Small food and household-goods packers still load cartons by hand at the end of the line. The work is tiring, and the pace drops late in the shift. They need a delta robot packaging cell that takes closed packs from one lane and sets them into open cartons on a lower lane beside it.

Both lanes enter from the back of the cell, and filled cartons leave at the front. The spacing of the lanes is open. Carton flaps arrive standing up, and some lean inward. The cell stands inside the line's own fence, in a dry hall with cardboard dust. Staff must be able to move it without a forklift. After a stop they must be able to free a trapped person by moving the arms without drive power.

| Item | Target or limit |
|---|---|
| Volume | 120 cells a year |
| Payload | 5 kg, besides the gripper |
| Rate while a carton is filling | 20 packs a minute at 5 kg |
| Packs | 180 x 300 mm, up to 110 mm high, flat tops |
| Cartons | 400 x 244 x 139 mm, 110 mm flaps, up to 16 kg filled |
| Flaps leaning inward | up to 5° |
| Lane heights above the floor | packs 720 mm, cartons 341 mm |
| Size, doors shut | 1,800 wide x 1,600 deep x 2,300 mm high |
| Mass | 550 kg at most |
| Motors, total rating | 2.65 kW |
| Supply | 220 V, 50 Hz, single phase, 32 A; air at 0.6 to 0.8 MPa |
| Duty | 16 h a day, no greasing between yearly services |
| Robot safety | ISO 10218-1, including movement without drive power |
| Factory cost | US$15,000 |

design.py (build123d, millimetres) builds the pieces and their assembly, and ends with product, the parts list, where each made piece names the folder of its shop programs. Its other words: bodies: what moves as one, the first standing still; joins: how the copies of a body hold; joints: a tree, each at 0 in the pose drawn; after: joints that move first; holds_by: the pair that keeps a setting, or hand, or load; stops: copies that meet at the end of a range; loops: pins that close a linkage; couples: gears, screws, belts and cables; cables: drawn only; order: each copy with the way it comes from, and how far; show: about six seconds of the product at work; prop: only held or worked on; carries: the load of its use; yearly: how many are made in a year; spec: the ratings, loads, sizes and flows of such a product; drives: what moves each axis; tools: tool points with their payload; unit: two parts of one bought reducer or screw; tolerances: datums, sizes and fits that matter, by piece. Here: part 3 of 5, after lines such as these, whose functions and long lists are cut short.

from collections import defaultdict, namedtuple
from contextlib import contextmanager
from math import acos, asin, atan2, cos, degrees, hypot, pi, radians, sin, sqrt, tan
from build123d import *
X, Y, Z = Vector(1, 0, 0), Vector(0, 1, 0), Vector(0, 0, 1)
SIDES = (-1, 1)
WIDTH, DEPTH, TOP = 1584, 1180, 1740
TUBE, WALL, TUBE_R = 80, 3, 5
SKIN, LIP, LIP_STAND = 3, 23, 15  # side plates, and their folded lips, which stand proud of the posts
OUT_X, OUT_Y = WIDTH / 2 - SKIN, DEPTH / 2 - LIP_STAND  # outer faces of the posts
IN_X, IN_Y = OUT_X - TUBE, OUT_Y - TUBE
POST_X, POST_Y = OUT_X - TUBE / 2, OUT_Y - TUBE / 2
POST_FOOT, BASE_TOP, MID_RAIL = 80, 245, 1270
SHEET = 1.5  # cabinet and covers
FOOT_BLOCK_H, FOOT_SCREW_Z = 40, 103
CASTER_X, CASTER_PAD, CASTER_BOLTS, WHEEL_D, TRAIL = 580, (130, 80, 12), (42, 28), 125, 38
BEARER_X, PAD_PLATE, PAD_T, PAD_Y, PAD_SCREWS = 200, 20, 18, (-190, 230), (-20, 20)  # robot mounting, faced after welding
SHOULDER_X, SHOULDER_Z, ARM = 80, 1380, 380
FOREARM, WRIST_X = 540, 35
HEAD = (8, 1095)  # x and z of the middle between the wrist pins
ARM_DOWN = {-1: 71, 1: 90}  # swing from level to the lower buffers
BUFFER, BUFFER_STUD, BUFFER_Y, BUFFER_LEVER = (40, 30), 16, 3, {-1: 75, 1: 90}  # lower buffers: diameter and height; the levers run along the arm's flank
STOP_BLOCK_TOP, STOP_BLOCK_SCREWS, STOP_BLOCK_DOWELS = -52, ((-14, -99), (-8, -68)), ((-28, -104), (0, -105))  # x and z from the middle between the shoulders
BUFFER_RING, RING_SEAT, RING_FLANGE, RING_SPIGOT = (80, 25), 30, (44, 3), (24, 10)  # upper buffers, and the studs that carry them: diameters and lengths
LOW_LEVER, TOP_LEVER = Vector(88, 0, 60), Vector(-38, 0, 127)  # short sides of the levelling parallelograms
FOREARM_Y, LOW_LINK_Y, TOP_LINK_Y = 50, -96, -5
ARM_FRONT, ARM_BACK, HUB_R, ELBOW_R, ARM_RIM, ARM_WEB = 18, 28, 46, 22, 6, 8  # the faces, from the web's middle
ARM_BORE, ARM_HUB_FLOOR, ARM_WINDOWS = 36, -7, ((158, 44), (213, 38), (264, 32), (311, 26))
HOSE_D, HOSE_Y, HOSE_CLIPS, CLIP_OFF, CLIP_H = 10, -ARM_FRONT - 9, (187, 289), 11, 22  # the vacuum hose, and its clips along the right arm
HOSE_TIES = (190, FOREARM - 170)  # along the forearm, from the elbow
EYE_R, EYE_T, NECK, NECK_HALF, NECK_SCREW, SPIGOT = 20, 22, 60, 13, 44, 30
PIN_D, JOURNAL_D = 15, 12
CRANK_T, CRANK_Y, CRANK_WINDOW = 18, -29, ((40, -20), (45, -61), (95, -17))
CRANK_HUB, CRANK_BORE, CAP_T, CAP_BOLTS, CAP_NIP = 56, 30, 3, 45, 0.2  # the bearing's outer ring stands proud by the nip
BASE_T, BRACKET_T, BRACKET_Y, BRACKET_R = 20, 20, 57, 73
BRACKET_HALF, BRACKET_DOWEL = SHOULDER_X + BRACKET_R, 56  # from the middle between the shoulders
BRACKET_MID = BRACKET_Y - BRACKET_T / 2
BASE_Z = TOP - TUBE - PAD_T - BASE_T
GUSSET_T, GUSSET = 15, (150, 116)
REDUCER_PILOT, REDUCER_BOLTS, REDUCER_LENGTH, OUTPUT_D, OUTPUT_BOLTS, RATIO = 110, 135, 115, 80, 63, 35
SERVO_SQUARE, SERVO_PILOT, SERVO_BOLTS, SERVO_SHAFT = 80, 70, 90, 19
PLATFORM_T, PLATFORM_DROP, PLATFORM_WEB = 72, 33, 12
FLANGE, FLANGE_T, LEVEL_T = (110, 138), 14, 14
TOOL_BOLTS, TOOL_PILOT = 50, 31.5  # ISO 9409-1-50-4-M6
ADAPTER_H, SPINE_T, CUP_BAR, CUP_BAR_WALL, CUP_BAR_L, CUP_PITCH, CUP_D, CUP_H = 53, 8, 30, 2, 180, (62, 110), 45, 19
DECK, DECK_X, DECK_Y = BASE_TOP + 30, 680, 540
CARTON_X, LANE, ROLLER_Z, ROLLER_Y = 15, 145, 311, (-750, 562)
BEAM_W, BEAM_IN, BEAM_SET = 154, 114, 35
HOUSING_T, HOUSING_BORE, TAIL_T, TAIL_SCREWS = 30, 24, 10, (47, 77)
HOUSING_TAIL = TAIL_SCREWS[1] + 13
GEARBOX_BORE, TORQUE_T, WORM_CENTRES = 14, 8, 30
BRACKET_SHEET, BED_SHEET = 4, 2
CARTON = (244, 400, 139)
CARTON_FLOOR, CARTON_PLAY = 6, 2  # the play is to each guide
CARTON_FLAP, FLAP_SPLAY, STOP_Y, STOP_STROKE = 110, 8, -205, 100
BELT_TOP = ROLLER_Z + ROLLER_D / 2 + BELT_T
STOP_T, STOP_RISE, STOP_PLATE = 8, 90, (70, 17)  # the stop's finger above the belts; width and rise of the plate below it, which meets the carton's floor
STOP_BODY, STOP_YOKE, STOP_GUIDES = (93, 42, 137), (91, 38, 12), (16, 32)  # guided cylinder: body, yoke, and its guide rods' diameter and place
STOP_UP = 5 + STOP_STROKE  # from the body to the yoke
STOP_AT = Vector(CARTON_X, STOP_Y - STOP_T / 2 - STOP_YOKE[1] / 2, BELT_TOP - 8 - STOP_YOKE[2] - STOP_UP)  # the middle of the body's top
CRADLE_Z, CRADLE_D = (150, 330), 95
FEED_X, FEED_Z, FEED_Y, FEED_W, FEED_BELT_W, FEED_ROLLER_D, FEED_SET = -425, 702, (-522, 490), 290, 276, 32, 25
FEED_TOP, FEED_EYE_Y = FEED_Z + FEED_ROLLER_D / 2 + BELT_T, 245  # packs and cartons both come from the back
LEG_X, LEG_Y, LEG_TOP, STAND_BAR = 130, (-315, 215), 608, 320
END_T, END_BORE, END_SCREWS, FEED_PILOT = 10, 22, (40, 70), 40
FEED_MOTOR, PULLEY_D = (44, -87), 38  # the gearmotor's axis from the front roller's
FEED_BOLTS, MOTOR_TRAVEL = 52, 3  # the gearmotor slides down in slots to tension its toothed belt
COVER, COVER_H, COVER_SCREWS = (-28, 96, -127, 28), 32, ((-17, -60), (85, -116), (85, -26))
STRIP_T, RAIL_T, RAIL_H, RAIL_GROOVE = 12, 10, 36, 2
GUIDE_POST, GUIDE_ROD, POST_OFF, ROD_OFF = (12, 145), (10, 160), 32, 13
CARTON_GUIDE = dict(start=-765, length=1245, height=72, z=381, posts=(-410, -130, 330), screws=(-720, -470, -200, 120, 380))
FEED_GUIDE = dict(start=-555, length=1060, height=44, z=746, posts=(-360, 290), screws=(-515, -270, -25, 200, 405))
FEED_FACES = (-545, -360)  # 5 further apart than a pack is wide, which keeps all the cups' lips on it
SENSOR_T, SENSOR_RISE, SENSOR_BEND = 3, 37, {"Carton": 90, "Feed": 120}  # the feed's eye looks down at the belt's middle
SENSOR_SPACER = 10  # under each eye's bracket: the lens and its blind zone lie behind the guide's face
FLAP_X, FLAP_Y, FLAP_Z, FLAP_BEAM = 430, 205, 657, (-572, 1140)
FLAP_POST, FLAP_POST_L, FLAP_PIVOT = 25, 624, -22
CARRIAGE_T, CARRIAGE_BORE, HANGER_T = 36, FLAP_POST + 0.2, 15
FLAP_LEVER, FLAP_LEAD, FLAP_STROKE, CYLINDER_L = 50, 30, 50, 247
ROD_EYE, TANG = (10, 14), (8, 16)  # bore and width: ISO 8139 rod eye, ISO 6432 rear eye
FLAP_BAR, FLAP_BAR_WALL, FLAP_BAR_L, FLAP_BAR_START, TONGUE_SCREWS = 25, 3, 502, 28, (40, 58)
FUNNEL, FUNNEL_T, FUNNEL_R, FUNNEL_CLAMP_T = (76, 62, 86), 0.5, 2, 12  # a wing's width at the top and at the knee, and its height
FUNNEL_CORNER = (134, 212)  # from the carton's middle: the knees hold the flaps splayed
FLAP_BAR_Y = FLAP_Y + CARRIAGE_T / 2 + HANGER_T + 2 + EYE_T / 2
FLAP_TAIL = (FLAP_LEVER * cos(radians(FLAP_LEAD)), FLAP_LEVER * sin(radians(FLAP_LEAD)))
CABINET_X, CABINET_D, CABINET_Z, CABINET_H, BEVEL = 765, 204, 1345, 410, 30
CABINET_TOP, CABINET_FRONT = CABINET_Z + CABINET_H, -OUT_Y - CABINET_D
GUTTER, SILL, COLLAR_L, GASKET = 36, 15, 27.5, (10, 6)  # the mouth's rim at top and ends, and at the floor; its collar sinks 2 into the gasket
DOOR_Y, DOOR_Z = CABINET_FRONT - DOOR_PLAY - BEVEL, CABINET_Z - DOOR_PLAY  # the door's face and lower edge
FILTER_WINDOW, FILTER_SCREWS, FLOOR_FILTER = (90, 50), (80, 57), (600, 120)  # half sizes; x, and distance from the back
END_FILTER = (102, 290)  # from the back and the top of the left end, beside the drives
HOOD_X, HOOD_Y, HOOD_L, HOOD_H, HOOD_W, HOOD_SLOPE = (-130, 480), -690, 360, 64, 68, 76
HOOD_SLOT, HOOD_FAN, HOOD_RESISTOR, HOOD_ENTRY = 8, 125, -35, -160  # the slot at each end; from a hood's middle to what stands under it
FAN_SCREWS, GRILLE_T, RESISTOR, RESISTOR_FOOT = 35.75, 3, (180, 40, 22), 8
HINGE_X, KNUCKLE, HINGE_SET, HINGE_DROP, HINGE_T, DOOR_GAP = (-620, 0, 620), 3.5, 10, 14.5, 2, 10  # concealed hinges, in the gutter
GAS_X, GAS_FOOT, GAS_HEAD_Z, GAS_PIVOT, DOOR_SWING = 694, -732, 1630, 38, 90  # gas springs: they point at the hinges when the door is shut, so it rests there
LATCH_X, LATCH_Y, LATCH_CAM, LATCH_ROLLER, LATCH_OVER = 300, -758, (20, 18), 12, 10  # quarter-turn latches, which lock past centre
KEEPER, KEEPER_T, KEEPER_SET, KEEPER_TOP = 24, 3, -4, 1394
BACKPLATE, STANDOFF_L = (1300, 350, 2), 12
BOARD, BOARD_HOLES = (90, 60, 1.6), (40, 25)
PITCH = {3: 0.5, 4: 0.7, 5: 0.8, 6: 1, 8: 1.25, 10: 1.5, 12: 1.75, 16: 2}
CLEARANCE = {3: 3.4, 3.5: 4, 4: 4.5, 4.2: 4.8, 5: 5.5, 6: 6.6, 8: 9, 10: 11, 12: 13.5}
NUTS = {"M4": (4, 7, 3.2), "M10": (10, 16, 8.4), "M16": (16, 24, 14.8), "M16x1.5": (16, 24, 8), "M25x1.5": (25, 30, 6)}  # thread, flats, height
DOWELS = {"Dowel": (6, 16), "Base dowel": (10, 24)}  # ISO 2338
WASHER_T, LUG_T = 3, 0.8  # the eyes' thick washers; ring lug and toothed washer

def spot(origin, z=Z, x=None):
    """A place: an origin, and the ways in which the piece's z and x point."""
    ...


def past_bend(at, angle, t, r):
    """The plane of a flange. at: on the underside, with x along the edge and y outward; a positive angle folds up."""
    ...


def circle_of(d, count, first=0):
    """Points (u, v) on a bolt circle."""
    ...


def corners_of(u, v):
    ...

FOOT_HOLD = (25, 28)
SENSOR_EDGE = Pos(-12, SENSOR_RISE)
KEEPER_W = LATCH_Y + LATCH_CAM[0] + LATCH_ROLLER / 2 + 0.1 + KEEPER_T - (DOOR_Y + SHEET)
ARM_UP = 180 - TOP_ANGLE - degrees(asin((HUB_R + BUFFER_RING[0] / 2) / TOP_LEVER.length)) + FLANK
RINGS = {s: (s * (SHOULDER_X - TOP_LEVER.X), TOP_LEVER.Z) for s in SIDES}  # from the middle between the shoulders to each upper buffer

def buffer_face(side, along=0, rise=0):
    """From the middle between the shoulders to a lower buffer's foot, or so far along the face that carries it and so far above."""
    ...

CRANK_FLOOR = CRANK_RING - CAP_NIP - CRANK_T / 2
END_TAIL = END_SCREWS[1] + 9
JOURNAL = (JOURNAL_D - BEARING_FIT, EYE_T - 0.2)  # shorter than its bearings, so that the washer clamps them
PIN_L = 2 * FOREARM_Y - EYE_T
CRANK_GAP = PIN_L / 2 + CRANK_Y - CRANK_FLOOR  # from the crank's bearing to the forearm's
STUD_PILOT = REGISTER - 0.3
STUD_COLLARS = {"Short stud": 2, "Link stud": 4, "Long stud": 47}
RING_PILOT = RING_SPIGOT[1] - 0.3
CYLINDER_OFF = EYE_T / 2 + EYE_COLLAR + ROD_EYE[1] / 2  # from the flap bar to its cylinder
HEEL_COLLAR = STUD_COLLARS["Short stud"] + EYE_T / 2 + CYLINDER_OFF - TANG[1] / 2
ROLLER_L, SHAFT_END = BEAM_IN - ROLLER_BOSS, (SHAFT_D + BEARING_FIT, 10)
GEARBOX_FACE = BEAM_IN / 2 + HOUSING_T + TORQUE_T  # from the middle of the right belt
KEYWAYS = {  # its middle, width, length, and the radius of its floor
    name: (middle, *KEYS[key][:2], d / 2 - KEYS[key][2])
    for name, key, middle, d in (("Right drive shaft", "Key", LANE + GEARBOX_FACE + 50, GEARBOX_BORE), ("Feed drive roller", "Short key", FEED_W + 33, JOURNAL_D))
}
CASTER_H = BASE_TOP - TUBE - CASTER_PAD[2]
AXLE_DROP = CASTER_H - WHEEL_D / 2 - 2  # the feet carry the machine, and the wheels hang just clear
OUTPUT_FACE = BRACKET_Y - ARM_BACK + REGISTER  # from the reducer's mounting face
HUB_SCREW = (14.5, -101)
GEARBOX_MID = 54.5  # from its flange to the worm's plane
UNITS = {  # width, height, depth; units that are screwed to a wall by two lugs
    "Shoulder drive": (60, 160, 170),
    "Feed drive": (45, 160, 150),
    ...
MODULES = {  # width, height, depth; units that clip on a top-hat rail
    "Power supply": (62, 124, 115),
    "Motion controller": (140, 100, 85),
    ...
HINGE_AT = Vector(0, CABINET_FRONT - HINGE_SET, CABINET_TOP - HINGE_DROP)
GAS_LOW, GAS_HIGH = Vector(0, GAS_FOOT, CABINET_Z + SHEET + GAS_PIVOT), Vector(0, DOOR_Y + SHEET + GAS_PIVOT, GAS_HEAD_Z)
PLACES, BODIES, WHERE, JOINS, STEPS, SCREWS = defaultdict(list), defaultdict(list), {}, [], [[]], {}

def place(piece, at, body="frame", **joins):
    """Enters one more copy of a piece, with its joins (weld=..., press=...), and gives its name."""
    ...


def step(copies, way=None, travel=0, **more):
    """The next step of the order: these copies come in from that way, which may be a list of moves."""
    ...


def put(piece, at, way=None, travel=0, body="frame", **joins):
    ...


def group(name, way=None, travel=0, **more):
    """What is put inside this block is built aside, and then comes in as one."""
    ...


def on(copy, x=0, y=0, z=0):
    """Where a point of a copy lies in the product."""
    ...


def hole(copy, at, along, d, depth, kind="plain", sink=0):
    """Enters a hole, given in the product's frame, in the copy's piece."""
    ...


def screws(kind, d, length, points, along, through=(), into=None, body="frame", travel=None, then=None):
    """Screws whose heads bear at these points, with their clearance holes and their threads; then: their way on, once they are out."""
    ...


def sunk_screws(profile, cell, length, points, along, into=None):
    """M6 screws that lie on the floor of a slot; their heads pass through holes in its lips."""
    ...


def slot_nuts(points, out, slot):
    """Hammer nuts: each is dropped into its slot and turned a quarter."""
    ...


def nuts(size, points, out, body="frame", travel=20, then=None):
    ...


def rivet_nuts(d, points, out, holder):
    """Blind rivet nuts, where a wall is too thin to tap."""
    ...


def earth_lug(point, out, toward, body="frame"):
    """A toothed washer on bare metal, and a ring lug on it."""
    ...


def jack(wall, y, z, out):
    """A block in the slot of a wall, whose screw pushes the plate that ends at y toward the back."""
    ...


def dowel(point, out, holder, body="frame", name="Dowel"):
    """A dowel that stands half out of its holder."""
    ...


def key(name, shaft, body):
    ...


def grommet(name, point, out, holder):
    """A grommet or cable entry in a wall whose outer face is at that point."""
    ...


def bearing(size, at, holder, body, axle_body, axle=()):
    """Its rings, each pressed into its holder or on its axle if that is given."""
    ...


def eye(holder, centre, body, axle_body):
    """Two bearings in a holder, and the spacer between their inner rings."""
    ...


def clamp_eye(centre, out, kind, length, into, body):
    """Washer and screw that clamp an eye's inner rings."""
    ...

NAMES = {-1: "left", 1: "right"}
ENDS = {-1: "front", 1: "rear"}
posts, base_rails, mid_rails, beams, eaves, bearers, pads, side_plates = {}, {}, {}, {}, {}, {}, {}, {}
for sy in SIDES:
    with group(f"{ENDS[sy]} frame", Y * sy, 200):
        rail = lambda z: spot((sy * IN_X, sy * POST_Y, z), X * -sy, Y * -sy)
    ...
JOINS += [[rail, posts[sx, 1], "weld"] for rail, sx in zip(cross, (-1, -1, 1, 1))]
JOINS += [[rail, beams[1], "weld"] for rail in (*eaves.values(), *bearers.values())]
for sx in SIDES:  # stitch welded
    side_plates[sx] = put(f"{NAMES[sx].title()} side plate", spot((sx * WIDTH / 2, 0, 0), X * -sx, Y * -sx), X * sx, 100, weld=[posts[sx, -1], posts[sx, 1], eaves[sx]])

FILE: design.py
for (sx, sy), post in posts.items():
    middle = Vector(sx * POST_X, sy * POST_Y, FOOT_SCREW_Z)
    foot_block = put("Foot block", spot((middle.X, middle.Y, POST_FOOT)), -Z, FOOT_BLOCK_H + 5)
    hole(foot_block, middle + Z * (POST_FOOT - FOOT_SCREW_Z), Z, 16, FOOT_BLOCK_H + 4, "tap")
    for out in (X * sx, X * -sx, Y, -Y):
        outer = out == X * sx
        screws("Button", 8, 20 if outer else 16, [middle + out * (TUBE / 2 + SKIN * outer)], -out, [side_plates[sx], post] if outer else [post], foot_block)
    with group(f"{ENDS[sy]} {NAMES[sx]} foot", -Z, 65):
        put("Levelling foot", spot((middle.X, middle.Y, 0)))
        nuts("M16", [(middle.X, middle.Y, POST_FOOT - NUTS["M16"][2])], Z, travel=80)

for (sx, sy), swivel in {(-1, -1): -8, (1, -1): 26, (-1, 1): -90, (1, 1): -90}.items():
    top = Pos(sx * CASTER_X, sy * POST_Y, CASTER_H)
    wheel = top * Rot(0, 0, swivel) * spot((0, -TRAIL, -AXLE_DROP), X)
    caster = [place("Caster fork", top), place("Caster swivel", top * Rot(0, 0, swivel)), place("Caster hub", wheel), place("Caster tyre", wheel)]
    step(caster, Y * sy, 200)
    for u, v in corners_of(*CASTER_BOLTS):
        screws("Button", 8, 16, [on(caster[0], u, v, -5)], Z, caster[:1], pads["caster", sx, sy], then=Vector(u, v) * 1.5)

# Blanking screws, where a panel arm can be fitted
screws("Button", 6, 10, [(WIDTH / 2, -540 + u, 1493 + v) for u, v in corners_of(20, 26)], -X, [side_plates[1]], posts[1, -1])

# The conveyors' cables and tubes run down inside the front posts
ENTRY_Y, ENTRY_Z, EXIT_Z = -POST_Y + 2, 1420, 144
for s in SIDES:
    grommet("Post grommet", Vector(s * IN_X, ENTRY_Y, ENTRY_Z), X * -s, posts[s, -1])
    grommet("Post grommet", Vector(s * POST_X, -IN_Y, EXIT_Z), Y, posts[s, -1])

# ---------------------------------------------------------------- assembly: robot


def elbow_of(side, x, z):
    """The elbow of one side, when the middle between the wrist pins is at x, z."""
    dx, dz = side * x + WRIST_X - SHOULDER_X, z - SHOULDER_Z
    span = hypot(dx, dz)
    rise = atan2(dz, dx) + acos((ARM**2 + span**2 - FOREARM**2) / (2 * ARM * span))
    return Vector(side * (SHOULDER_X + ARM * cos(rise)), 0, SHOULDER_Z + ARM * sin(rise)), degrees(rise)


SHOULDER = {s: Vector(s * SHOULDER_X, 0, SHOULDER_Z) for s in SIDES}
ELBOW = {s: elbow_of(s, *HEAD)[0] for s in SIDES}
RISE = {s: elbow_of(s, *HEAD)[1] for s in SIDES}
SWING = {s: [round(RISE[s] + ARM_DOWN[s], 1), round(RISE[s] - ARM_UP, 1)] for s in SIDES}  # to the lower and the upper buffer
MIDDLE = Vector(HEAD[0], 0, HEAD[1])
WRIST = {s: MIDDLE + X * s * WRIST_X for s in SIDES}
FLANGE_Z = HEAD[1] - PLATFORM_DROP - FLANGE_T
CUP_BAR_Z = FLANGE_Z - ADAPTER_H - SPINE_T - CUP_BAR
CUP_Z = CUP_BAR_Z - CUP_H
outputs, suns, stators, rotors, arms, elbow_pins, wrist_pins = {}, {}, {}, {}, {}, {}, {}
gussets, ring_studs, rings, buffers = {}, {}, {}, {}


def pivot_pin(name, centre, holder, body):
    return put(name, spot(centre + Y * (PIN_L / 2 + JOURNAL[1]), -Y), -Y, 130, body, press=holder)


def stud(name, centre, out, body, way=None):
    """A stud whose journal carries the eye at centre, and points that way out."""
    return put(name, spot(centre - out * (EYE_T / 2 + STUD_COLLARS[name] + STUD_PILOT), out), way or out, 30, body)


def link(body, tube, start, end, axle_bodies, way):
    """A carbon tube with a rod end bonded in at each end, cured in a length jig."""
    along = (end - start).normalized()
    with group(body, way, 30):
        shank = put(tube, spot(start + along * NECK, along, Y), body=body)
        for centre, inward, axle_body in zip((start, end), (along, -along), axle_bodies):
            rod_end = put("Rod end", spot(centre, -Y, inward), -inward, SPIGOT + 5, body, glue=shank)
            eye(rod_end, centre, body, axle_body)
            screws("Button", 4, 8, [on(rod_end, NECK_SCREW, 0, EYE_T / 2)], Y, into=rod_end, body=body)  # takes a hose clip


BASE_DOWELS = {(s, y): Vector(s * BEARER_X, y, BASE_Z + BASE_T) for s, y in zip(SIDES, PAD_Y)}
for corner, point in BASE_DOWELS.items():
    dowel(point, -Z, pads[corner], name="Base dowel")
    hole(pads[corner], point, Z, DOWELS["Base dowel"][0], PAD_T + 2, "ream")

# Every screw of the robot and of the flap arms is set with medium threadlocker.
with group("robot base", -Z, 400):
    base = put("Robot base", spot((0, 0, BASE_Z)))
    hole(base, BASE_DOWELS[-1, PAD_Y[0]], -Z, DOWELS["Base dowel"][0], BASE_T + 2, "ream")  # the other dowel has the slot
    top = Vector(0, BRACKET_MID, BASE_Z)
    hole(base, top - X * BRACKET_DOWEL, Z, DOWELS["Dowel"][0], BASE_T + 2, "ream")  # the bracket's other dowel has a slot too
    with group("reducer bracket", -Z, 30):
        reducer_bracket = put("Reducer bracket", spot((0, BRACKET_Y, SHOULDER_Z), -Y))
        for s in SIDES:
            dowel(top + X * s * BRACKET_DOWEL, Z, reducer_bracket)
            gussets[s] = put("Gusset", spot((s * SHOULDER_X - GUSSET_T / 2, BRACKET_Y, BASE_Z), X), Y, 20)
            screws("Cap", 6, 35, [(s * SHOULDER_X, BRACKET_Y - BRACKET_T, BASE_Z - v) for v in (25, 80)], Y, [reducer_bracket], gussets[s])
            ring_studs[s] = put("Anchor stud" if s < 0 else "Stop stud", spot(on(reducer_bracket, *RINGS[s], BRACKET_T - RING_PILOT), -Y), -Y, 15)
            screws("Cap", 12, 35, [on(reducer_bracket, *RINGS[s])], -Y, [reducer_bracket], ring_studs[s])
            rings[s] = put("Buffer ring", spot(on(ring_studs[s], z=RING_PILOT + RING_FLANGE[1]), -Y), -Y, 55, press=ring_studs[s])
    for s in SIDES:
        axis = SHOULDER[s] + Y * BRACKET_Y
        screws("Cap", 10, 40, [top + X * (axis.X + u) + Z * BASE_T for u in (-50, 50)], -Z, [base], reducer_bracket)
        screws("Cap", 6, 35, [(axis.X, BRACKET_Y + v, BASE_Z + BASE_T) for v in (40, 115)], -Z, [base], gussets[s])
        case = place("Reducer case", spot(axis, -Y))
        outputs[s] = place("Reducer output", spot(axis, -Y, ELBOW[s] - SHOULDER[s]), f"{NAMES[s]} arm")
        suns[s] = place("Reducer input", spot(axis, -Y), f"{NAMES[s]} rotor")
        step([case, outputs[s], suns[s]], Y, 60)
        screws("Cap", 5, 20, [on(case, u, v, -8) for u, v in circle_of(REDUCER_BOLTS, 8, 22.5)], -Y, [case], reducer_bracket)
        flange = spot(axis + Y * REDUCER_LENGTH, -Y)
        stators[s], rotors[s] = place("Servo stator", flange), place("Servo rotor", flange, f"{NAMES[s]} rotor", clamp=suns[s])
        step([stators[s], rotors[s], place("Servo brake", flange), place("Servo encoder", flange)], Y, 60)
        screws("Cap", 6, 20, [on(stators[s], u, v, -8) for u, v in circle_of(SERVO_BOLTS, 4, 45)], -Y, [stators[s]], case)
        screws("Cap", 6, 16, [on(suns[s], HUB_SCREW[0], -6, HUB_SCREW[1])], Z, into=suns[s], body=f"{NAMES[s]} rotor", travel=70)
    between = Vector(0, BRACKET_Y - BRACKET_T, SHOULDER_Z)
    places = [between + Vector(x, 0, z) for x, z in STOP_BLOCK_DOWELS]
    for point in places:
        dowel(point, -Y, reducer_bracket, name="Base dowel")
    with group("stop block", -Y, 60):
        stop_block = put("Stop block", spot(between, -Y))
        for s in SIDES:
            foot, head = (Vector(x, BUFFER_Y, SHOULDER_Z + z) for x, z in (buffer_face(s), buffer_face(s, rise=BUFFER[1])))
            hole(stop_block, foot, (foot - head).normalized(), 8, BUFFER_STUD + 2 * PITCH[8], "tap")
            buffers[s] = put("Buffer", spot(foot, head - foot, Y), (head - foot).normalized(), BUFFER_STUD + 2)
    for point in places:
        hole(stop_block, point, -Y, DOWELS["Base dowel"][0], DOWELS["Base dowel"][1] / 2 + 2, "ream")
    screws("Cap", 10, 40, [between + Vector(x, BRACKET_T, z) for x, z in STOP_BLOCK_SCREWS], -Y, [reducer_bracket], stop_block)
for sx in SIDES:
    for y in PAD_Y:
        screws("Cap", 12, 35, [(sx * BEARER_X, y + v, BASE_Z) for v in PAD_SCREWS], Z, [base], pads[sx, y])

for s in SIDES:
    body = f"{NAMES[s]} arm"
    clocking = on(outputs[s], OUTPUT_BOLTS / 2, 0, OUTPUT_FACE)
    dowel(clocking, -Y, outputs[s], body)
    with group(body, -Y, 100):
        arms[s] = put("Upper arm", spot(SHOULDER[s], -Y, ELBOW[s] - SHOULDER[s]), body=body)
        elbow_pins[s] = pivot_pin("Crank pin" if s < 0 else "Elbow pin", ELBOW[s], arms[s], body)
    hole(arms[s], clocking, -Y, 6, ARM_BACK + ARM_HUB_FLOOR, "ream")
    screws("Cap", 6, 30, [on(arms[s], u, v, ARM_HUB_FLOOR) for u, v in circle_of(OUTPUT_BOLTS, 8)[1:]], Y, [arms[s]], outputs[s], body, 100)

# The upper parallelogram keeps the crank level with the base; the lower one keeps the platform level with the crank.
ANCHOR, CRANK_TOP = (p + TOP_LEVER + Y * TOP_LINK_Y for p in (SHOULDER[-1], ELBOW[-1]))
CRANK_LOW, PLATFORM_TOP = (p + LOW_LEVER + Y * LOW_LINK_Y for p in (ELBOW[-1], WRIST[-1]))
link("upper link", "Short link tube", ANCHOR, CRANK_TOP, ("frame", "crank"), -Y)
clamp_eye(ANCHOR, -Y, "Button", 16, ring_studs[-1], "frame")
stud("Link stud", CRANK_TOP, Y, "crank", -Y)
with group("crank", -Y, 50):
    hub = ELBOW[-1] + Y * CRANK_Y
    crank = put("Crank", spot(hub, -Y, TOP_LEVER), body="crank")
    step(bearing("3202", spot(hub - Y * CRANK_FLOOR, Y), crank, "crank", "left arm", elbow_pins[-1]), Y, 20)
    cap = put("Bearing cap", spot(hub + Y * (CRANK_T / 2 + CAP_NIP), Y, TOP_LEVER), Y, 10, "crank")
    screws("Button", 4, 12, [on(cap, u, v, CAP_T) for u, v in circle_of(CAP_BOLTS, 6)], -Y, [cap], crank, "crank")
put("Crank spacer", spot(ELBOW[-1] - Y * (PIN_L / 2 - CRANK_GAP), -Y), -Y, 50, "left arm")
clamp_eye(CRANK_TOP, Y, "Cap", 45, crank, "crank")

for sy in (1, -1):
    for s in SIDES:
        link(f"{NAMES[s]} {ENDS[sy]} forearm", "Long link tube", ELBOW[s] + Y * sy * FOREARM_Y, WRIST[s] + Y * sy * FOREARM_Y, (f"{NAMES[s]} arm", "platform"), Y * sy)
    if sy > 0:
        with group("platform", -Y, 150):
            platform = put("Platform", spot(MIDDLE, -Y), body="platform")
            for s in SIDES:
                wrist_pins[s] = pivot_pin("Pivot pin", WRIST[s], platform, "platform")
            tool_flange = put("Tool flange", spot((HEAD[0], 0, FLANGE_Z)), -Z, 20, "platform")
            screws("Flat", 6, 25, [on(tool_flange, u, v) for u, v in corners_of(40, 22)], Z, [tool_flange], platform, "platform")
            manifold = put("Vacuum manifold", spot(MIDDLE + Z * 19), Z, 20, "platform")
            screws("Cap", 4, 25, [on(manifold, 0, v, 16) for v in (-26, 26)], -Z, [manifold], platform, "platform")
    for s in SIDES:
        clamp_eye(ELBOW[s] + Y * sy * FOREARM_Y, Y * sy, "Button", 16, elbow_pins[s], f"{NAMES[s]} arm")
        clamp_eye(WRIST[s] + Y * sy * FOREARM_Y, Y * sy, "Button", 16, wrist_pins[s], "platform")

places = [on(tool_flange, u, -FLANGE[1] / 2, FLANGE_T / 2) for u in (10, 46)]
for point in places:  # two dowels carry the levelling moment
    dowel(point, -Y, tool_flange, "platform")
level = put("Level bracket", spot(MIDDLE - Y * FLANGE[1] / 2, -Y), -Y, 30, "platform")
for point in places:
    hole(level, point, -Y, 6, LEVEL_T + 2, "ream")
screws("Cap", 5, 25, [on(level, u, -PLATFORM_DROP - FLANGE_T / 2, LEVEL_T) for u in (21.5, 34.5)], Y, [level], tool_flange, "platform")
stud("Long stud", CRANK_LOW, -Y, "crank")
stud("Short stud", PLATFORM_TOP, -Y, "platform")
link("lower link", "Long link tube", CRANK_LOW, PLATFORM_TOP, ("crank", "platform"), -Y)
clamp_eye(CRANK_LOW, -Y, "Cap", 90, crank, "crank")
clamp_eye(PLATFORM_TOP, -Y, "Button", 40, level, "platform")

ARM_WAY, FOREARM_WAY = (ELBOW[1] - SHOULDER[1]).normalized(), (WRIST[1] - ELBOW[1]).normalized()
for x in HOSE_CLIPS:
    clip = put("Hose clip", WHERE[arms[1]] * Pos(x, 0, ARM_WEB / 2), -Y, 30, "right arm")
    screws("Cap", 4, 30, [on(clip, 0, CLIP_OFF, CLIP_H)], Y, [clip], arms[1], "right arm")
for x in HOSE_TIES:
    tie = place("Hose tie", spot(ELBOW[1] + FOREARM_WAY * x - Y * FOREARM_Y, FOREARM_WAY, Y), "right front forearm", tie=BODIES["right front forearm"][0])
    step([tie], in_place="tied")

clocking = on(tool_flange, TOOL_BOLTS / 2)  # the 6 H7 pin hole of ISO 9409-1
hole(tool_flange, clocking, Z, 6, FLANGE_T + 2, "ream")
with group("adapter", -Z, 20):
    adapter = put("Adapter", spot((HEAD[0], 0, FLANGE_Z - ADAPTER_H)), body="platform")
    dowel(clocking, Z, adapter, "platform")
    places = [on(adapter, 0, s * TOOL_BOLTS / 2) for s in SIDES]
    for point in places:
        dowel(point, -Z, adapter, "platform")
spine = put("Spine", spot((HEAD[0], 0, CUP_BAR_Z + CUP_BAR)), -Z, 20, "platform")
hole(spine, places[0], -Z, DOWELS["Dowel"][0], SPINE_T + 2, "ream")  # the other dowel has the slot
screws("Flat", 6, 70, [on(spine, u, v) for u, v in circle_of(TOOL_BOLTS, 4, 45)], Z, [spine, adapter], body="platform")
for u, v in circle_of(TOOL_BOLTS, 4, 45):
    hole(tool_flange, on(tool_flange, u, v), Z, 6, FLANGE_T + 2, "tap")
for row in (-1, 0, 1):
    under = Vector(HEAD[0], row * CUP_PITCH[1], CUP_BAR_Z)
    with group(f"cup bar {row + 2}", -Z, 80):
        bar = put("Cup bar", spot(under + Z * CUP_BAR / 2 - X * CUP_BAR_L / 2, X), body="platform")
        for s in SIDES:
            at = under + X * s * CUP_PITCH[0]
            hole(bar, at, Z, 10.2, CUP_BAR + 2)
            step([place("Cup stem", spot(at), "platform"), place("Suction cup", spot(at), "platform")], -Z, 70)
            nuts("M10", [at + Z * CUP_BAR], Z, "platform", 40)
    places = [under + X * u for u in (-30, 30)]
    for point in places:  # for the heads, which bear inside the tube
        hole(bar, point, Z, 10.2, CUP_BAR_WALL + 1)
    screws("Cap", 5, 8, [p + Z * (CUP_BAR - CUP_BAR_WALL) for p in places], Z, [bar], spine, "platform", CUP_BAR + 10)

# ---------------------------------------------------------------- assembly: carton conveyor

deck = {}
for sy in SIDES:
    places = [Vector(x, sy * (DECK_Y - 15), BASE_TOP) for x in (-620, -120, 120, 620)]
    rivet_nuts(6, places, Z, base_rails[sy])
    deck[sy] = put(f"{ENDS[sy].title()} deck rail", spot((-DECK_X, sy * DECK_Y, DECK - 15), X), Y * sy, 200)
    sunk_screws(deck[sy], 30, 35, [p + Z * 30 for p in places], -Z)

FOOT_Y = {-1: -DECK_Y + 10, 1: ROLLER_Y[1] - sum(TAIL_SCREWS) / 2}
SHAFT_AT = Vector(CARTON_X, ROLLER_Y[0], ROLLER_Z)  # the middle of the coupling
carton_rollers, carton_belts, drive_shafts = {}, {}, {}


def carton_module(side):
    """One belt with its beam, rollers and feet."""
    middle, feet = CARTON_X + side * LANE, []
    beam_face = lambda s, y: Vector(middle + s * BEAM_W / 2, y, ROLLER_Z)
    put("Carton beam", spot((middle, ROLLER_Y[0] + BEAM_SET, ROLLER_Z), Y, -X))
    for sy, y in zip(SIDES, ROLLER_Y):
        body = "carton drive" if sy < 0 else f"{NAMES[side]} tail roller"
        with group(f"{NAMES[side]} {ENDS[sy]} roller", Y * sy, 80):
            roller = carton_rollers[side, sy] = put("Carton roller", spot((middle - BEAM_IN / 2, y, ROLLER_Z), X), body=body)
            if sy < 0:
                shaft = drive_shafts[side] = put(f"{NAMES[side].title()} drive shaft", spot(SHAFT_AT + X * side * 2, X * side, Z), X, 340, body, press=roller)
            else:
                shaft = put("Tail shaft", spot((middle - BEAM_IN / 2 - SHAFT_END[1], y, ROLLER_Z), X), X, 150, body, press=roller)
            for s in SIDES:
                step(bearing("6002", spot((middle + s * BEAM_IN / 2, y, ROLLER_Z), X * s), (), "frame", body, shaft), X * s, 130)
        for s in SIDES:
            places = [beam_face(s, y - sy * reach) for reach in TAIL_SCREWS]
            slot_nuts(places, X * s, Y)
            housing = put("Roller housing", spot((middle + s * BEAM_IN / 2, y, ROLLER_Z), X * s, Y * -sy), X * s, 140)
            if s == side and sy > 0:  # the rear foot shares these screws
                feet.append(put("Conveyor foot", spot((middle + s * (BEAM_W / 2 + TAIL_T), FOOT_Y[1], DECK), Z, Y * -s), X * s, 20))
                screws("Cap", 6, 20, [p + X * s * (TAIL_T + BRACKET_SHEET) for p in places], X * -s, [feet[-1], housing])
            else:  # the torque plate takes the second screw of the right front housing
                screws("Cap", 6, 16, [p + X * s * TAIL_T for p in places[: 1 if s == side == 1 else 2]], X * -s, [housing])
    for s in SIDES:
        jack(beam_face(s, 0).X, ROLLER_Y[1] - HOUSING_TAIL, ROLLER_Z, X * s)
    places = [beam_face(side, FOOT_Y[-1] + v) for v in (-15, 15)]
    slot_nuts(places, X * side, Y)
    feet.append(put("Conveyor foot", spot((places[0].X, FOOT_Y[-1], DECK), Z, Y * -side), X * side, 20))
    screws("Cap", 6, 10, [p + X * side * BRACKET_SHEET for p in places], X * -side, feet[-1:])
    carton_belts[side] = place("Carton belt", spot((middle, ROLLER_Y[0], ROLLER_Z), X))
    step([carton_belts[side]], in_place="threaded")  # round the rollers, and laced


for side in (1, -1):
    holds = [Vector(CARTON_X + side * (LANE + BEAM_W / 2 + FOOT_HOLD[1] + TAIL_T * (sy > 0)), FOOT_Y[sy] + sy * FOOT_HOLD[0], DECK) for sy in (1, -1)]
    slot_nuts(holds, Z, X)
    with group(f"{NAMES[side]} carton belt", **(dict(way=-Y, travel=1400) if side > 0 else dict(path=[X * -35, Y * -1400]))):
        carton_module(side)
    screws("Cap", 6, 10, [point + Z * BRACKET_SHEET for point in holds], -Z)
    if side > 0:
        coupling = put("Coupling", spot(SHAFT_AT, X), -X, 40, "carton drive", clamp=drive_shafts[1])
JOINS.append([coupling, drive_shafts[-1], "clamp"])

GEARBOX_AT = SHAFT_AT + X * (LANE + GEARBOX_FACE)
key("Key", drive_shafts[1], "carton drive")
with group("carton gearmotor", X, 120):
    gearbox, worm_wheel = place("Worm gearbox", spot(GEARBOX_AT, X)), place("Worm wheel", spot(GEARBOX_AT, X), "carton drive")
    MOTOR_AT = on(gearbox, WORM_CENTRES, -66, GEARBOX_MID)
    carton_motor = place("Carton motor", spot(MOTOR_AT))
    step([gearbox, worm_wheel, carton_motor, place("Fan cowl", spot(MOTOR_AT))])
    torque_plate = put("Torque plate", spot(GEARBOX_AT - X * TORQUE_T, X), -X, 20)
    hole(torque_plate, on(torque_plate), X, 24, TORQUE_T)
    hole(torque_plate, on(torque_plate, TAIL_SCREWS[0]), X, 12, TORQUE_T)
    screws("Flat", 6, 14, [on(torque_plate, u, v) for u, v in corners_of(24, 24)], X, [torque_plate], gearbox)
screws("Cap", 6, 25, [on(torque_plate, TAIL_SCREWS[1], 0, TORQUE_T)], -X, [torque_plate])


@contextmanager
def between_the_belts(name, y):
    """What is put inside this block is let down between the carton beams; its first piece, a channel, is screwed to their slots round y."""
    places = {s: [Vector(CARTON_X + s * (LANE - BEAM_W / 2), y + v, ROLLER_Z) for v in (-21, 21)] for s in SIDES}
    for s in SIDES:
        slot_nuts(places[s], X * -s, Y)
    with group(name.lower(), Z, 400):
        yield
    for s in SIDES:
        screws("Cap", 6, 10, [p - X * s * BRACKET_SHEET for p in places[s]], X * s, [f"{name}-1"], then=Z * 200)


with between_the_belts("Bridge", CARTON_GUIDE["posts"][-1]):
    put("Bridge", spot((CARTON_X, CARTON_GUIDE["posts"][-1], ROLLER_Z - 24), Z, Y))

# The belts drag a full carton on to the stop with 80 N; at this stroke the cylinder's guide rods are rated for 115 N.
CRADLE_Y = STOP_AT.Y - STOP_BODY[1] / 2 - BRACKET_SHEET
with between_the_belts("Stop cradle", CRADLE_Y + CRADLE_D - 33):
    cradle = put("Stop cradle", spot((CARTON_X, CRADLE_Y, sum(CRADLE_Z) / 2), Y, Z))
    stop = [place("Stop cylinder", spot(STOP_AT)), place("Stop rod", spot(STOP_AT), "stop rod")]
    step(stop, Y, CRADLE_D + 5)
    screws("Cap", 6, 12, [(CARTON_X + u, CRADLE_Y, STOP_AT.Z - 33 + v) for u, v in corners_of(18, 20)], Y, [cradle], stop[0])
    stop_plate = put("Stop plate", spot((CARTON_X, STOP_Y + STOP_T / 2, BELT_TOP), -Y), Y, 20, "stop rod")
    screws("Cap", 5, 20, [on(stop[1], u, STOP_YOKE[1] / 2 + STOP_T, STOP_UP + STOP_YOKE[2] / 2) for u in (-20, 20)], -Y, [stop_plate], stop[1], "stop rod")


def guide(name, spec, side, face, wall, slot_z, post_z, eye_y=None):
    """A guide whose strip has its face at x = face, on posts clamped to the slot in the wall at x = wall."""
    out, z, clamps = X * side, spec["z"], []
    for y in spec["posts"]:
        places = [Vector(wall, y + v, slot_z) for v in (-18, 18)]
        slot_nuts(places, out, Y)
        holder = put("Post clamp" if spec is CARTON_GUIDE else "Feed post clamp", spot((wall, y, slot_z), out, Y * side), out, 20)
        screws("Cap", 6, 12, [p + out * 6 for p in places], -out, [holder])
        post = put("Guide post", spot((wall + side * POST_OFF, y, post_z)), Z, 150, clamp=holder)
        clamps.append(put("Cross clamp" if spec is CARTON_GUIDE else "Feed cross clamp", spot((wall + side * POST_OFF, y, z)), Z, 60, clamp=post))
    back = face + side * (STRIP_T + RAIL_T - RAIL_GROOVE)
    with group(f"{NAMES[side]} {name.lower()} guide", -out, abs(back + side * GUIDE_ROD[1] - wall) - POST_OFF + 15):
        rail = put(f"{name} guide rail", spot((face + side * STRIP_T, spec["start"], z), Y, out))
        for y, holder in zip(spec["posts"], clamps):
            rod = put("Guide rod", spot((back, y - ROD_OFF, z), out), out, 20, clamp=holder)
            screws("Flat", 6, 20, [(face + side * STRIP_T, y - ROD_OFF, z)], out, [rail], rod)
        strip = put(f"{name} guide strip", spot((face + side * STRIP_T / 2, spec["start"], z), Y, out), -out, 20)
        screws("Tapping", 3.5, 16, [(back, y, z) for y in spec["screws"]], -out, [rail], strip)
    if eye_y is not None:
        places, off = [Vector(back + side * RAIL_GROOVE, eye_y, z + v) for v in (-13, 13)], SENSOR_SPACER + SENSOR_T
        step([place("Sensor spacer", spot(point, out)) for point in places], out, 15)
        bracket = put(f"{name} sensor bracket", spot((places[0].X + side * off, eye_y, z), -out, Y * -side), out, 30)
        screws("Cap", 4, 20, [point + out * off for point in places], -out, [bracket], rail)
        at = WHERE[bracket] * past_bend(SENSOR_EDGE, SENSOR_BEND[name], SENSOR_T, SENSOR_T) * Pos(12, 7) * Rot(0, 180, 0)
        sensor = put("Photo eye", at, Plane(at).z_dir, 20)
        screws("Cap", 3, 18, [on(sensor, u, 0, 14) for u in (-7, 7)], -Plane(at).z_dir, [sensor], bracket)


for s in SIDES:
    guide("Carton", CARTON_GUIDE, s, CARTON_X + s * (CARTON[0] / 2 + CARTON_PLAY), CARTON_X + s * (LANE + BEAM_W / 2), ROLLER_Z, DECK + 2, 60 if s < 0 else None)

# ---------------------------------------------------------------- assembly: product conveyor

FEED_WALL = {s: FEED_X + s * FEED_W / 2 for s in SIDES}
TIE_Z, STAND_TOP = (338, 353), LEG_TOP + 40
sills, legs, feed_brackets = {}, {}, {}
with group("stand", path=[X * -40, Z * 60, Y * -1200]):
    for sx in SIDES:
        x = FEED_X + sx * LEG_X
        with group(f"{NAMES[sx]} trestle", X * sx, 50):
            sills[sx] = put("Stand sill", spot((x + 15, 30 - DECK_Y, DECK - 15), Y))
            for y in LEG_Y:
                legs[sx, y] = put("Stand leg", spot((x, y, DECK)), Z, 20)
                sunk_screws(sills[sx], 30, 35, [(x, y, BASE_TOP)], Z, legs[sx, y])
            tie = put("Stand side tie", spot((x, LEG_Y[0] + 20, TIE_Z[1]), Y), X, 60)
            for sy, y in zip(SIDES, LEG_Y):
                sunk_screws(legs[sx, y], 40, 40, [(x, y + sy * 20, TIE_Z[1])], Y * -sy, tie)
        if sx < 0:
            cross_ties = {y: put("Stand cross tie", spot((x + 20, y, TIE_Z[0]), X), X, 20) for y in LEG_Y}
        for y in LEG_Y:
            sunk_screws(legs[sx, y], 40, 40, [(x + sx * 20, y, TIE_Z[0])], X * -sx, cross_ties[y])
    for y in LEG_Y:
        bar = put("Stand bar", spot((FEED_X - STAND_BAR / 2, y, LEG_TOP + 20), X), Z, 20)
        for sx in SIDES:
            sunk_screws(bar, 40, 40, [(FEED_X + sx * LEG_X, y, STAND_TOP)], -Z, legs[sx, y])
            put("End cap", spot((FEED_X + sx * STAND_BAR / 2, y, LEG_TOP + 20), X * sx), X * sx, 20, press=bar)
            hold = Vector(FEED_WALL[sx] - sx * 40, y, STAND_TOP)
            slot_nuts([hold], Z, X)
            feed_brackets[sx, y] = put("Feed bracket", spot((FEED_WALL[sx] + sx * BRACKET_SHEET, y, STAND_TOP), Z, Y * sx), Z, 20)
            screws("Cap", 6, 10, [hold + Z * BRACKET_SHEET], -Z, [feed_brackets[sx, y]])
for sy in SIDES:
    for sx in SIDES:
        sunk_screws(deck[sy], 30, 65, [(FEED_X + sx * LEG_X + u, sy * (DECK_Y + 30), DECK - 15) for u in (0, 30)], Y * -sy, sills[sx])

feed_rollers, pulleys = {}, {}
DRIVE_AT = Vector(FEED_WALL[1], FEED_Y[0], FEED_Z)
FEED_MOTOR_AT = DRIVE_AT + Vector(0, *FEED_MOTOR)
with group("product conveyor", path=[Z * 160, Y * -1100]):
    bed = put("Feed bed", spot((FEED_X, sum(FEED_Y) / 2, FEED_Z + 15), -Z, Y))
    for s in SIDES:
        places = [Vector(FEED_WALL[s] - s * 30, sum(FEED_Y) / 2 + v, FEED_Z) for v in (-440, 0, 440)]
        with group(f"{NAMES[s]} feed side", X * s, 20):
            put("Feed side", spot((FEED_WALL[s] - s * 15, FEED_Y[0] + FEED_SET, FEED_Z), Y))
            slot_nuts(places, X * -s, Y)
            slot_nuts([(FEED_WALL[s], y, FEED_Z) for y in (*LEG_Y, *[end - sy * reach for sy, end in zip(SIDES, FEED_Y) for reach in END_SCREWS])], X * s, Y)
        screws("Cap", 6, 8, [p - X * s * BED_SHEET for p in places], X * s, [bed])
    for sy, y in zip(SIDES, FEED_Y):
        body = "feed roller" if sy < 0 else "feed tail roller"
        feed_rollers[sy] = put("Feed drive roller" if sy < 0 else "Feed tail roller", spot((FEED_WALL[-1] - 9, y, FEED_Z), X, Z), Y * sy, 50, body)
        for s in SIDES:
            at = spot((FEED_WALL[s], y, FEED_Z), X * s, Y * -sy)
            step(bearing("6001", at, (), "frame", body, feed_rollers[sy]), X * s, 40)
            plate = put("Drive plate" if (s, sy) == (1, -1) else "Feed end", at, X * s, 50)
            screws("Cap", 6, 16, [on(plate, reach, 0, END_T) for reach in END_SCREWS], X * -s, [plate])
    for s in SIDES:
        jack(FEED_WALL[s], FEED_Y[1] - END_TAIL, FEED_Z, X * s)
    key("Short key", feed_rollers[-1], "feed roller")
    feed_belt = place("Product belt", spot((FEED_X, FEED_Y[0], FEED_Z), X))
    step([feed_belt], in_place="threaded")  # round the rollers, and laced
    at = spot(FEED_MOTOR_AT, X)
    feed_drive = [place("Feed reducer", at), place("Feed output", at, "feed motor"), place("Feed servo", at)]
    step(feed_drive, -X, 60)
    screws("Cap", 5, 20, [on(feed_drive[0], u, v, END_T) for u, v in circle_of(FEED_BOLTS, 4, 45)], -X, into=feed_drive[0])
    for name, axis, d, body in (("Motor pulley", FEED_MOTOR_AT, 14, "feed motor"), ("Roller pulley", DRIVE_AT, JOURNAL_D, "feed roller")):
        pulleys[body] = put(name, spot(axis + X * (END_T + 1), X), X, 40, body)
        screws("Set", 4, 8, [axis + X * (END_T + 4.5) - Y * (d / 2 + 8)], Y, into=pulleys[body], body=body)
    timing_belt = place("Timing belt", spot(DRIVE_AT + X * (END_T + 17), X))
    step([timing_belt], in_place="wound")  # laid round the flanged pulley, and over the plain one while the gearmotor is raised
    drive_cover = put("Drive cover", spot(DRIVE_AT + X * END_T, X), X, 50)
    screws("Cap", 4, 30, [on(drive_cover, u, v, COVER_H - 10) for u, v in COVER_SCREWS], -X, [drive_cover], "Drive plate-1")
for (s, y), bracket in feed_brackets.items():
    screws("Cap", 6, 10, [(FEED_WALL[s] + s * BRACKET_SHEET, y, FEED_Z)], X * -s, [bracket])
    hole(bracket, (FEED_WALL[s], y, FEED_Z - 27), X * s, CLEARANCE[6], BRACKET_SHEET)  # for a lower belt
for s, face in zip(SIDES, FEED_FACES):
    guide("Feed", FEED_GUIDE, s, face, FEED_WALL[s], FEED_Z, 630, FEED_EYE_Y if s > 0 else None)

# ---------------------------------------------------------------- assembly: carton and flap openers

put("Carton", spot((CARTON_X, 0, BELT_TOP)), Z, 150, rests=list(carton_belts.values()))
put("Flap beam", spot((FLAP_X, FLAP_BEAM[0], DECK + 30), Y), -Y, 1200)
for sy in SIDES:
    for s in SIDES:
        heel = Vector(FLAP_X + s * 30, sy * (DECK_Y + 15), DECK)
        slot_nuts([heel + X * s * 45], Z, X)
        slot_nuts([heel + Z * 45], X * s, Y)
        corner = put("Corner bracket", spot(heel, Y * -s, X * s), Z, 80)
        screws("Cap", 6, 12, [heel + X * s * 45 + Z * 6], -Z, [corner], travel=70)
        screws("Cap", 6, 12, [heel + X * s * 6 + Z * 45], X * -s, [corner], travel=70)
put("Hose duct", spot((FLAP_X + 30, -50, DECK + 38), X), X, 30, glue="Flap beam-1")  # self-adhesive

FLAP_AT, FLAP_EYE, FLAP_HEEL, flap_cylinders = {}, {}, {}, {}

for s in SIDES:
    holders = []
    out, body, post_at = Y * s, f"{ENDS[s]} flap arm", Vector(FLAP_X, s * FLAP_Y, DECK + 60)
    pivot = FLAP_AT[s] = Vector(FLAP_X + FLAP_PIVOT, s * FLAP_BAR_Y, FLAP_Z)
    FLAP_EYE[s] = pivot + Vector(FLAP_TAIL[0], s * CYLINDER_OFF, FLAP_TAIL[1])
    FLAP_HEEL[s] = FLAP_EYE[s] - Z * CYLINDER_L
    places = [post_at + Vector(u, v) for u, v in corners_of(15, 35)]
    slot_nuts(places, Z, Y)
    foot = put("Post foot", spot(post_at), Z, 20)
    screws("Cap", 6, 12, [p + Z * 6 for p in places], -Z, [foot])
    put("Flap post", spot(post_at + Z * 6), Z, 70, clamp=foot)
    with group(f"{ENDS[s]} carriage", Z, 360):
        carriage = put("Carriage", spot((FLAP_X, s * FLAP_Y, FLAP_Z)))
        inner = on(carriage, FLAP_PIVOT, -s * CARRIAGE_T / 2)
        hanger = put("Hanger", spot(inner + out * (CARRIAGE_T + HANGER_T / 2) + Y * HANGER_T / 2, -Y), out, 20)
        screws("Cap", 6, 50, [inner + Z * v for v in (-20, 20)], out, [carriage], hanger)
    hole(carriage, on(carriage, FLAP_PIVOT, -CARRIAGE_T / 2), Y, 8, CARRIAGE_T + 3, "tap")
    hole(hanger, on(hanger), -Y, JOURNAL_D, HANGER_T + 2, "ream")
    screws("Set", 8, 12, [on(carriage, FLAP_POST / 2 + 12, 0, v) for v in (-15, 15)], -X, into=carriage)
    stud("Short stud", pivot, out, "frame")
    with group(body, path=[out * 26, Z * 150]):
        lever = put("Flap lever", spot(pivot, Y, -X), body=body)
        eye_pin = put("Eye pin", spot(FLAP_EYE[s] - out * (CYLINDER_OFF + EYE_T / 2), out), out, 30, body, press=lever)
        eye(lever, pivot, body, "frame")
        bar = put("Flap bar", spot(pivot - X * FLAP_BAR_START, -X, out), -X, 50, body)
        pattern = [pivot + Vector(-u, 0, v) for u in TONGUE_SCREWS for v in (-5.5, 5.5)]
        for point in pattern:
            hole(lever, point - Y * EYE_T / 2, Y, 4, EYE_T + 2, "tap")
        screws("Button", 4, 12, [p + out * FLAP_BAR / 2 for p in pattern], -out, [bar], body=body)
        for sx in (1, -1):
            corner = Vector(CARTON_X + sx * FUNNEL_CORNER[0], s * FUNNEL_CORNER[1], FLAP_Z + 18)
            x = corner.X - sx * 40
            holder = put("Funnel clamp", spot((x + s * FUNNEL_CLAMP_T / 2, pivot.Y, FLAP_Z), X * -s, -out), -X, 260, body)
            screws("Set", 6, 8, [(x, pivot.Y, FLAP_Z + FLAP_BAR / 2 + 8)], -Z, into=holder, body=body)
            holders.append((sx, corner, x, holder))
    clamp_eye(pivot, out, "Button", 55, None, "frame")
    for sx, corner, x, holder in holders:
        funnel = put("Funnel", spot(corner, X * -sx if sx == s else -out, -Z), Z, 200, body)
        screws("Button", 4, 10, [(x, corner.Y - s * FUNNEL_T, FLAP_Z + v) for v in (-9, 9)], out, [funnel], holder, body, 120)
    flap_cylinders[s] = [place("Flap cylinder", spot(FLAP_HEEL[s], Z, X * -s), f"{ENDS[s]} cylinder"), place("Flap piston", spot(FLAP_HEEL[s]), f"{ENDS[s]} piston")]
    heel = FLAP_HEEL[s] - out * (TANG[1] / 2 + HEEL_COLLAR)
    heel_stud = put("Heel stud", spot(heel, out), out, 20)
    screws("Cap", 8, 25, [heel - out * HANGER_T], out, [hanger], heel_stud)
    step(flap_cylinders[s], out, 50)
    for pin, centre, width, holder in ((eye_pin, FLAP_EYE[s], ROD_EYE[1], body), (heel_stud, FLAP_HEEL[s], TANG[1], "frame")):
        end = centre + out * (width / 2 + 0.2)
        put("Wide washer", spot(end, out), out, 5, holder)
        screws("Button", 4, 8, [end + out], -out, into=pin, body=holder)

# ---------------------------------------------------------------- assembly: cabinet

CABINET_MID, PLATE_MID = CABINET_Z + CABINET_H / 2, 1540
MOUNTING_Y = -OUT_Y - STANDOFF_L - BACKPLATE[2]  # the backplate's face
GROMMET_X, GROMMET_Z = 672, (ENTRY_Z, 1490)
ISOLATOR, AIR_INLET, EARTH_BAR = Vector(CABINET_X, -735, 1540), Vector(710, -752, CABINET_TOP), Vector(CABINET_X, -673, 1683)
MAINS_GLAND = Vector(692, -604, CABINET_TOP)  # in the roof near the back wall, behind the main switch
BUTTONS = {"Stop button": (-725, 1675), "Left release button": (-725, 1605), "Right release button": (-680, 1605), "Cycle stop button": (-635, 1605)}  # on the left end
SOCKETS = {"Station socket": (-680, 1700), "Guard socket": (-635, 1700), "Pendant socket": (-635, 1655)}
BACK_ENTRIES = {-1: ("Feed entry", "Servo entry"), 1: ("Carton entry", "Air unit entry")}
HOODS, fans, resistors = [Vector(x, HOOD_Y, CABINET_TOP) for x in HOOD_X], [], []
PLATE_FIXINGS = [Vector(x, -OUT_Y, PLATE_MID + v) for x in (-630, 0, 630) for v in (-160, 160)]
HINGE_SCREWS = {x: [Vector(x + u, CABINET_FRONT + 11, CABINET_TOP) for u in (-20, 20)] for x in HINGE_X}
LAYOUT = {}  # for each unit, half its height
BY_THE_MOUTH = Y * -260

WALL_FIXINGS = {s: [Vector(s * 720, -OUT_Y, PLATE_MID + v) for v in (-160, 60, 160)] for s in SIDES}
FRAME_EARTH, PLATE_EARTH = WALL_FIXINGS[1][2] - Z * 40, Vector(630, MOUNTING_Y, 1660)
for s in SIDES:
    rivet_nuts(6, WALL_FIXINGS[s], -Y, posts[s, -1])
rivet_nuts(4, [FRAME_EARTH], -Y, posts[1, -1])
with group("cabinet", -Y, 100):
    shell = put("Cabinet shell", spot((0, -OUT_Y, CABINET_MID), -Y))
    ends = {s: put(f"{NAMES[s].title()} cabinet end", spot((s * CABINET_X, -OUT_Y, CABINET_MID - s * CABINET_H / 2), X * -s, -Y), X * s, 50, weld=shell) for s in SIDES}  # TIG, tight all round
    places = [point - Z * SHEET for points in HINGE_SCREWS.values() for point in points]
    for point in places:
        hole(shell, point, Z, 5.4, SHEET)
    step([place("Clinch nut", spot(point, -Z), press=shell) for point in places], -Z, 10)
    for point in PLATE_FIXINGS:
        hole(shell, point, -Y, 8.7, SHEET)
    step([place("Standoff M6", spot(point, -Y), press=shell) for point in PLATE_FIXINGS], Y, 20)
    for s in SIDES:
        for name, z in zip(BACK_ENTRIES[s], GROMMET_Z):
            grommet(name, Vector(s * GROMMET_X, -OUT_Y, z), Y, shell)
    for top in HOODS:
        outlet = top + X * HOOD_FAN
        hole(shell, outlet, -Z, 74, SHEET)
        fans.append(put("Fan", spot(outlet - Z * SHEET, -Z), [Z * -60, BY_THE_MOUTH]))
        grille = put("Fan grille", spot(outlet), Z, 10)
        screws("Button", 4, 12, [on(grille, u, v, GRILLE_T) for u, v in corners_of(FAN_SCREWS, FAN_SCREWS)], -Z, [grille, shell], fans[-1])
        grommet("Resistor entry", top + X * HOOD_ENTRY, Z, shell)
        places = [top + X * (HOOD_RESISTOR + s * (RESISTOR[0] / 2 + 7)) for s in SIDES]
        for point in places:
            hole(shell, point, -Z, 5.4, SHEET)
        step([place("Clinch nut", spot(point - Z * SHEET, -Z), press=shell) for point in places], -Z, 10)
        resistors.append(put("Braking resistor", spot(top + X * HOOD_RESISTOR), Z, 20))
        screws("Cap", 4, 8, [point + Z * 3 for point in places], -Z, resistors[-1:], travel=40)
    for at, wall in ((spot((FLOOR_FILTER[0], -OUT_Y - FLOOR_FILTER[1], CABINET_Z), -Z), shell), (spot(on(ends[-1], *END_FILTER), -X, Z), ends[-1])):
        inlet = put("Inlet filter", at, Plane(at).z_dir, 20)
        screws("Tapping", 4.2, 9.5, [on(inlet, u, v, 3) for u, v in corners_of(*FILTER_SCREWS)], -Plane(at).z_dir, [inlet], wall)
    air_inlet = put("Air inlet", spot(AIR_INLET), Z, 20)
    screws("Tapping", 4.2, 9.5, [on(air_inlet, 0, v, 3) for v in (-13.5, 13.5)], -Z, [air_inlet], shell)
    hole(shell, MAINS_GLAND, -Z, 25.5, SHEET)
    put("Mains gland", spot(MAINS_GLAND), Z, 20)
    nuts("M25x1.5", [MAINS_GLAND - Z * SHEET], -Z, travel=60, then=BY_THE_MOUTH)
for s in SIDES:
    screws("Cap", 6, 12, [p - Y * SHEET for p in WALL_FIXINGS[s]], Y, [shell])
frame_lug = earth_lug(FRAME_EARTH - Y * SHEET, -Y, -X)
screws("Button", 4, 12, [FRAME_EARTH - Y * (SHEET + 2 * LUG_T)], Y, [shell])


def plate_screws(kind, length, points, through, travel=None):
    """M4 screws into clinch nuts at the backplate's rear."""
    rear = [Vector(p.X, MOUNTING_Y + BACKPLATE[2], p.Z) for p in points]
    for point in rear:
        hole(backplate, point, -Y, 5.4, BACKPLATE[2])
    step([place("Clinch nut", spot(point, Y), press=backplate) for point in rear], Y, 10)
    screws(kind, 4, length, points, Y, through, travel=travel)


with group("backplate", -Y, 260):
    backplate = put("Backplate", spot((0, -OUT_Y - STANDOFF_L, PLATE_MID), -Y))
    for name, xs in {"Shoulder drive": (-570, -490), "Feed drive": (-415,), "Inverter": (-335,), "Mains filter": (585,)}.items():
        for x in xs:
            unit = put(name, spot((x, MOUNTING_Y, PLATE_MID + 70), -Y), -Y, 20)
            LAYOUT[unit] = UNITS[name][1] / 2
            plate_screws("Cap", 8, [on(unit, 0, s * (LAYOUT[unit] + 7), 3) for s in SIDES], [unit], 190)
    for middle, z, modules in (
        (190, PLATE_MID + 80, {"Motion controller": (-80,), "IO module": (32,), "Power supply": (111,), "Safety relay": (182,), "Shoulder breaker": (235, 255), "Branch breaker": (275, 295, 315), "Contactor": (360, 430), "Breaker": (500,)}),
        (140, PLATE_MID - 130, {"Terminal strip": (175,), "Release battery": (-75,)}),
    ):
        rail = put("DIN rail", spot((middle, MOUNTING_Y, z), -Y), -Y, 20)
        plate_screws("Button", 6, [on(rail, u, 0, 1) for u in (-320, 0, 320)], [rail])
        for name, xs in modules.items():
            for x in xs:
                LAYOUT[put(name, spot((x, MOUNTING_Y, z), -Y), -Y, 20, snap=rail)] = MODULES[name][1] / 2
    plate_lug = earth_lug(PLATE_EARTH, -Y, X)
    plate_screws("Button", 6, [PLATE_EARTH - Y * 2 * LUG_T], [])
    BOARD_AT = Vector(-450, MOUNTING_Y + BACKPLATE[2] - 8, PLATE_MID - 135)
    places = [BOARD_AT + Vector(u, 8, v) for u, v in corners_of(*BOARD_HOLES)]
    for point in places:
        hole(backplate, point, -Y, 4.2, BACKPLATE[2])
    step([place("Standoff M3", spot(point, -Y), press=backplate) for point in places], Y, 20)
    board = put("Brake board", spot(BOARD_AT, -Y), -Y, 20)
    screws("Button", 3, 6, [on(board, u, v, BOARD[2]) for u, v in corners_of(*BOARD_HOLES)], Y)
screws("Cap", 6, 10, [(p.X, MOUNTING_Y, p.Z) for p in PLATE_FIXINGS], Y, [backplate])


def button(name, point, out, wall):
    """A 22 mm button in a sheet whose outer face is at that point."""
    hole(wall, point, -out, 22.4, SHEET)
    copy = put(name, spot(point, out), out, 60)
    put("Panel nut", spot(point - out * SHEET, -out), -out, 50)
    return copy


switch = put("Isolator body", spot(ISOLATOR - X * SHEET, X), [X * -50, BY_THE_MOUTH])
hole(ends[1], ISOLATOR, -X, 10, SHEET)
handle = [place("Isolator plate", spot(ISOLATOR, X)), place("Isolator knob", spot(ISOLATOR + X * 9, X))]
step(handle, X, 40)
screws("Button", 4, 20, [on(handle[0], s * 21, s * 24, 9) for s in SIDES], -X, [handle[0], ends[1]], switch)
earth = put("Earth bar", spot(EARTH_BAR - X * SHEET, -X, Z), [Vector(-50, 0, -20), BY_THE_MOUTH])
screws("Button", 6, 10, [EARTH_BAR + Z * v for v in (-19, 19)], -X, [ends[1]], earth)
controls = {name: button(name, Vector(-CABINET_X, *at), -X, ends[-1]) for name, at in BUTTONS.items()}
put("Release notice", spot((-CABINET_X, -702.5, 1632.5), -X), -X, 10, glue=ends[-1])  # just above the release buttons
for name, at in SOCKETS.items():
    point = Vector(-CABINET_X, *at)
    hole(ends[-1], point, X, 16.5, SHEET)
    controls[name] = put(name, spot(point, -X), -X, 20)
    nuts("M16x1.5", [point + X * SHEET], X, travel=60, then=BY_THE_MOUTH)

latches, gas_springs, gas_feet = {}, {}, {}
for s in SIDES:
    at = spot((s * LATCH_X, LATCH_Y, CABINET_Z + SHEET))
    latches[s] = [place("Latch body", at), place("Latch cam", at, f"{NAMES[s]} latch")]
    step(latches[s], path=[Z * 20, Y * -100])
    hole(shell, on(latches[s][0]), -Z, 16, SHEET)
    screws("Button", 4, 10, [on(latches[s][0], u, 0, -SHEET) for u in (-15, 15)], Z, [shell], latches[s][0])

BEVEL_UP, DOOR_EARTH = Vector(0, -1, 1).normalized(), Vector(600, DOOR_Y, 1685)
leaves, gas_heads = {}, {}
with group("door", path=[Z * (SILL + 0.5), Y * -150]):  # over the sill and the latches' rollers
    door = put("Door", spot((0, DOOR_Y, DOOR_Z), Y, -X), body="door")
    for s in SIDES:
        across = Vector(1, -s, 0).normalized()
        put("Door bevel", spot(on(door, -s * (CABINET_X - BEVEL)) - across * SHEET * (s > 0), across, Vector(s, 1, 0)), across * s, 20, "door", weld=door)
        put("Keeper", spot((s * LATCH_X + KEEPER_SET, DOOR_Y + SHEET + KEEPER_W / 2, KEEPER_TOP), -Z), Y, 20, "door", weld=door)
        gas_heads[s] = put("Spring bracket", spot(GAS_HIGH + Vector(s * (GAS_X + 5), -GAS_PIVOT), Y, X * s), Y, 20, "door", weld=door)
    for x in HINGE_X:
        leaves[x] = [place("Hinge leaf", spot(HINGE_AT + X * x)), place("Door leaf", spot(HINGE_AT + X * x), "door", weld=door)]
        step(leaves[x], -BEVEL_UP, 20)
    hole(door, DOOR_EARTH, Y, 4, SHEET)
    put("Earth stud", spot(DOOR_EARTH, Y), -Y, 15, "door", press=door)
    gasket = put("Door gasket", WHERE[door], Y, 100, "door", glue=door)
    door_lug = earth_lug(DOOR_EARTH + Y * SHEET, Y, X, "door")
    nuts("M4", [DOOR_EARTH + Y * (SHEET + 2 * LUG_T)], Y, "door", 12)
    for s in SIDES:
        low, high, inward = GAS_LOW + X * s * GAS_X, GAS_HIGH + X * s * GAS_X, X * -s
        at = spot(low, high - low)
        gas_springs[s] = [place("Gas spring tube", at, f"{NAMES[s]} spring tube"), place("Gas spring rod", at, f"{NAMES[s]} spring rod")]
        step(gas_springs[s], inward, 20)
        gas_feet[s] = put("Spring bracket", spot(low - Z * GAS_PIVOT - inward * 5, Z, -inward), Y, 40)
        for bracket, pivot, body in ((gas_heads[s], high, "door"), (gas_feet[s], low, "frame")):
            hole(bracket, pivot - inward * 5, -inward, 6, 14, "tap")
            put("Shoulder screw", spot(pivot - inward * 5, inward), inward, 25, body)
for s in SIDES:
    screws("Button", 4, 6, [on(gas_feet[s], 15, v, -SHEET) for v in (-17, 17)], Z, [shell], gas_feet[s])
for x, points in HINGE_SCREWS.items():
    screws("Button", 4, 8, [point + Z * HINGE_T for point in points], -Z, leaves[x][:1])
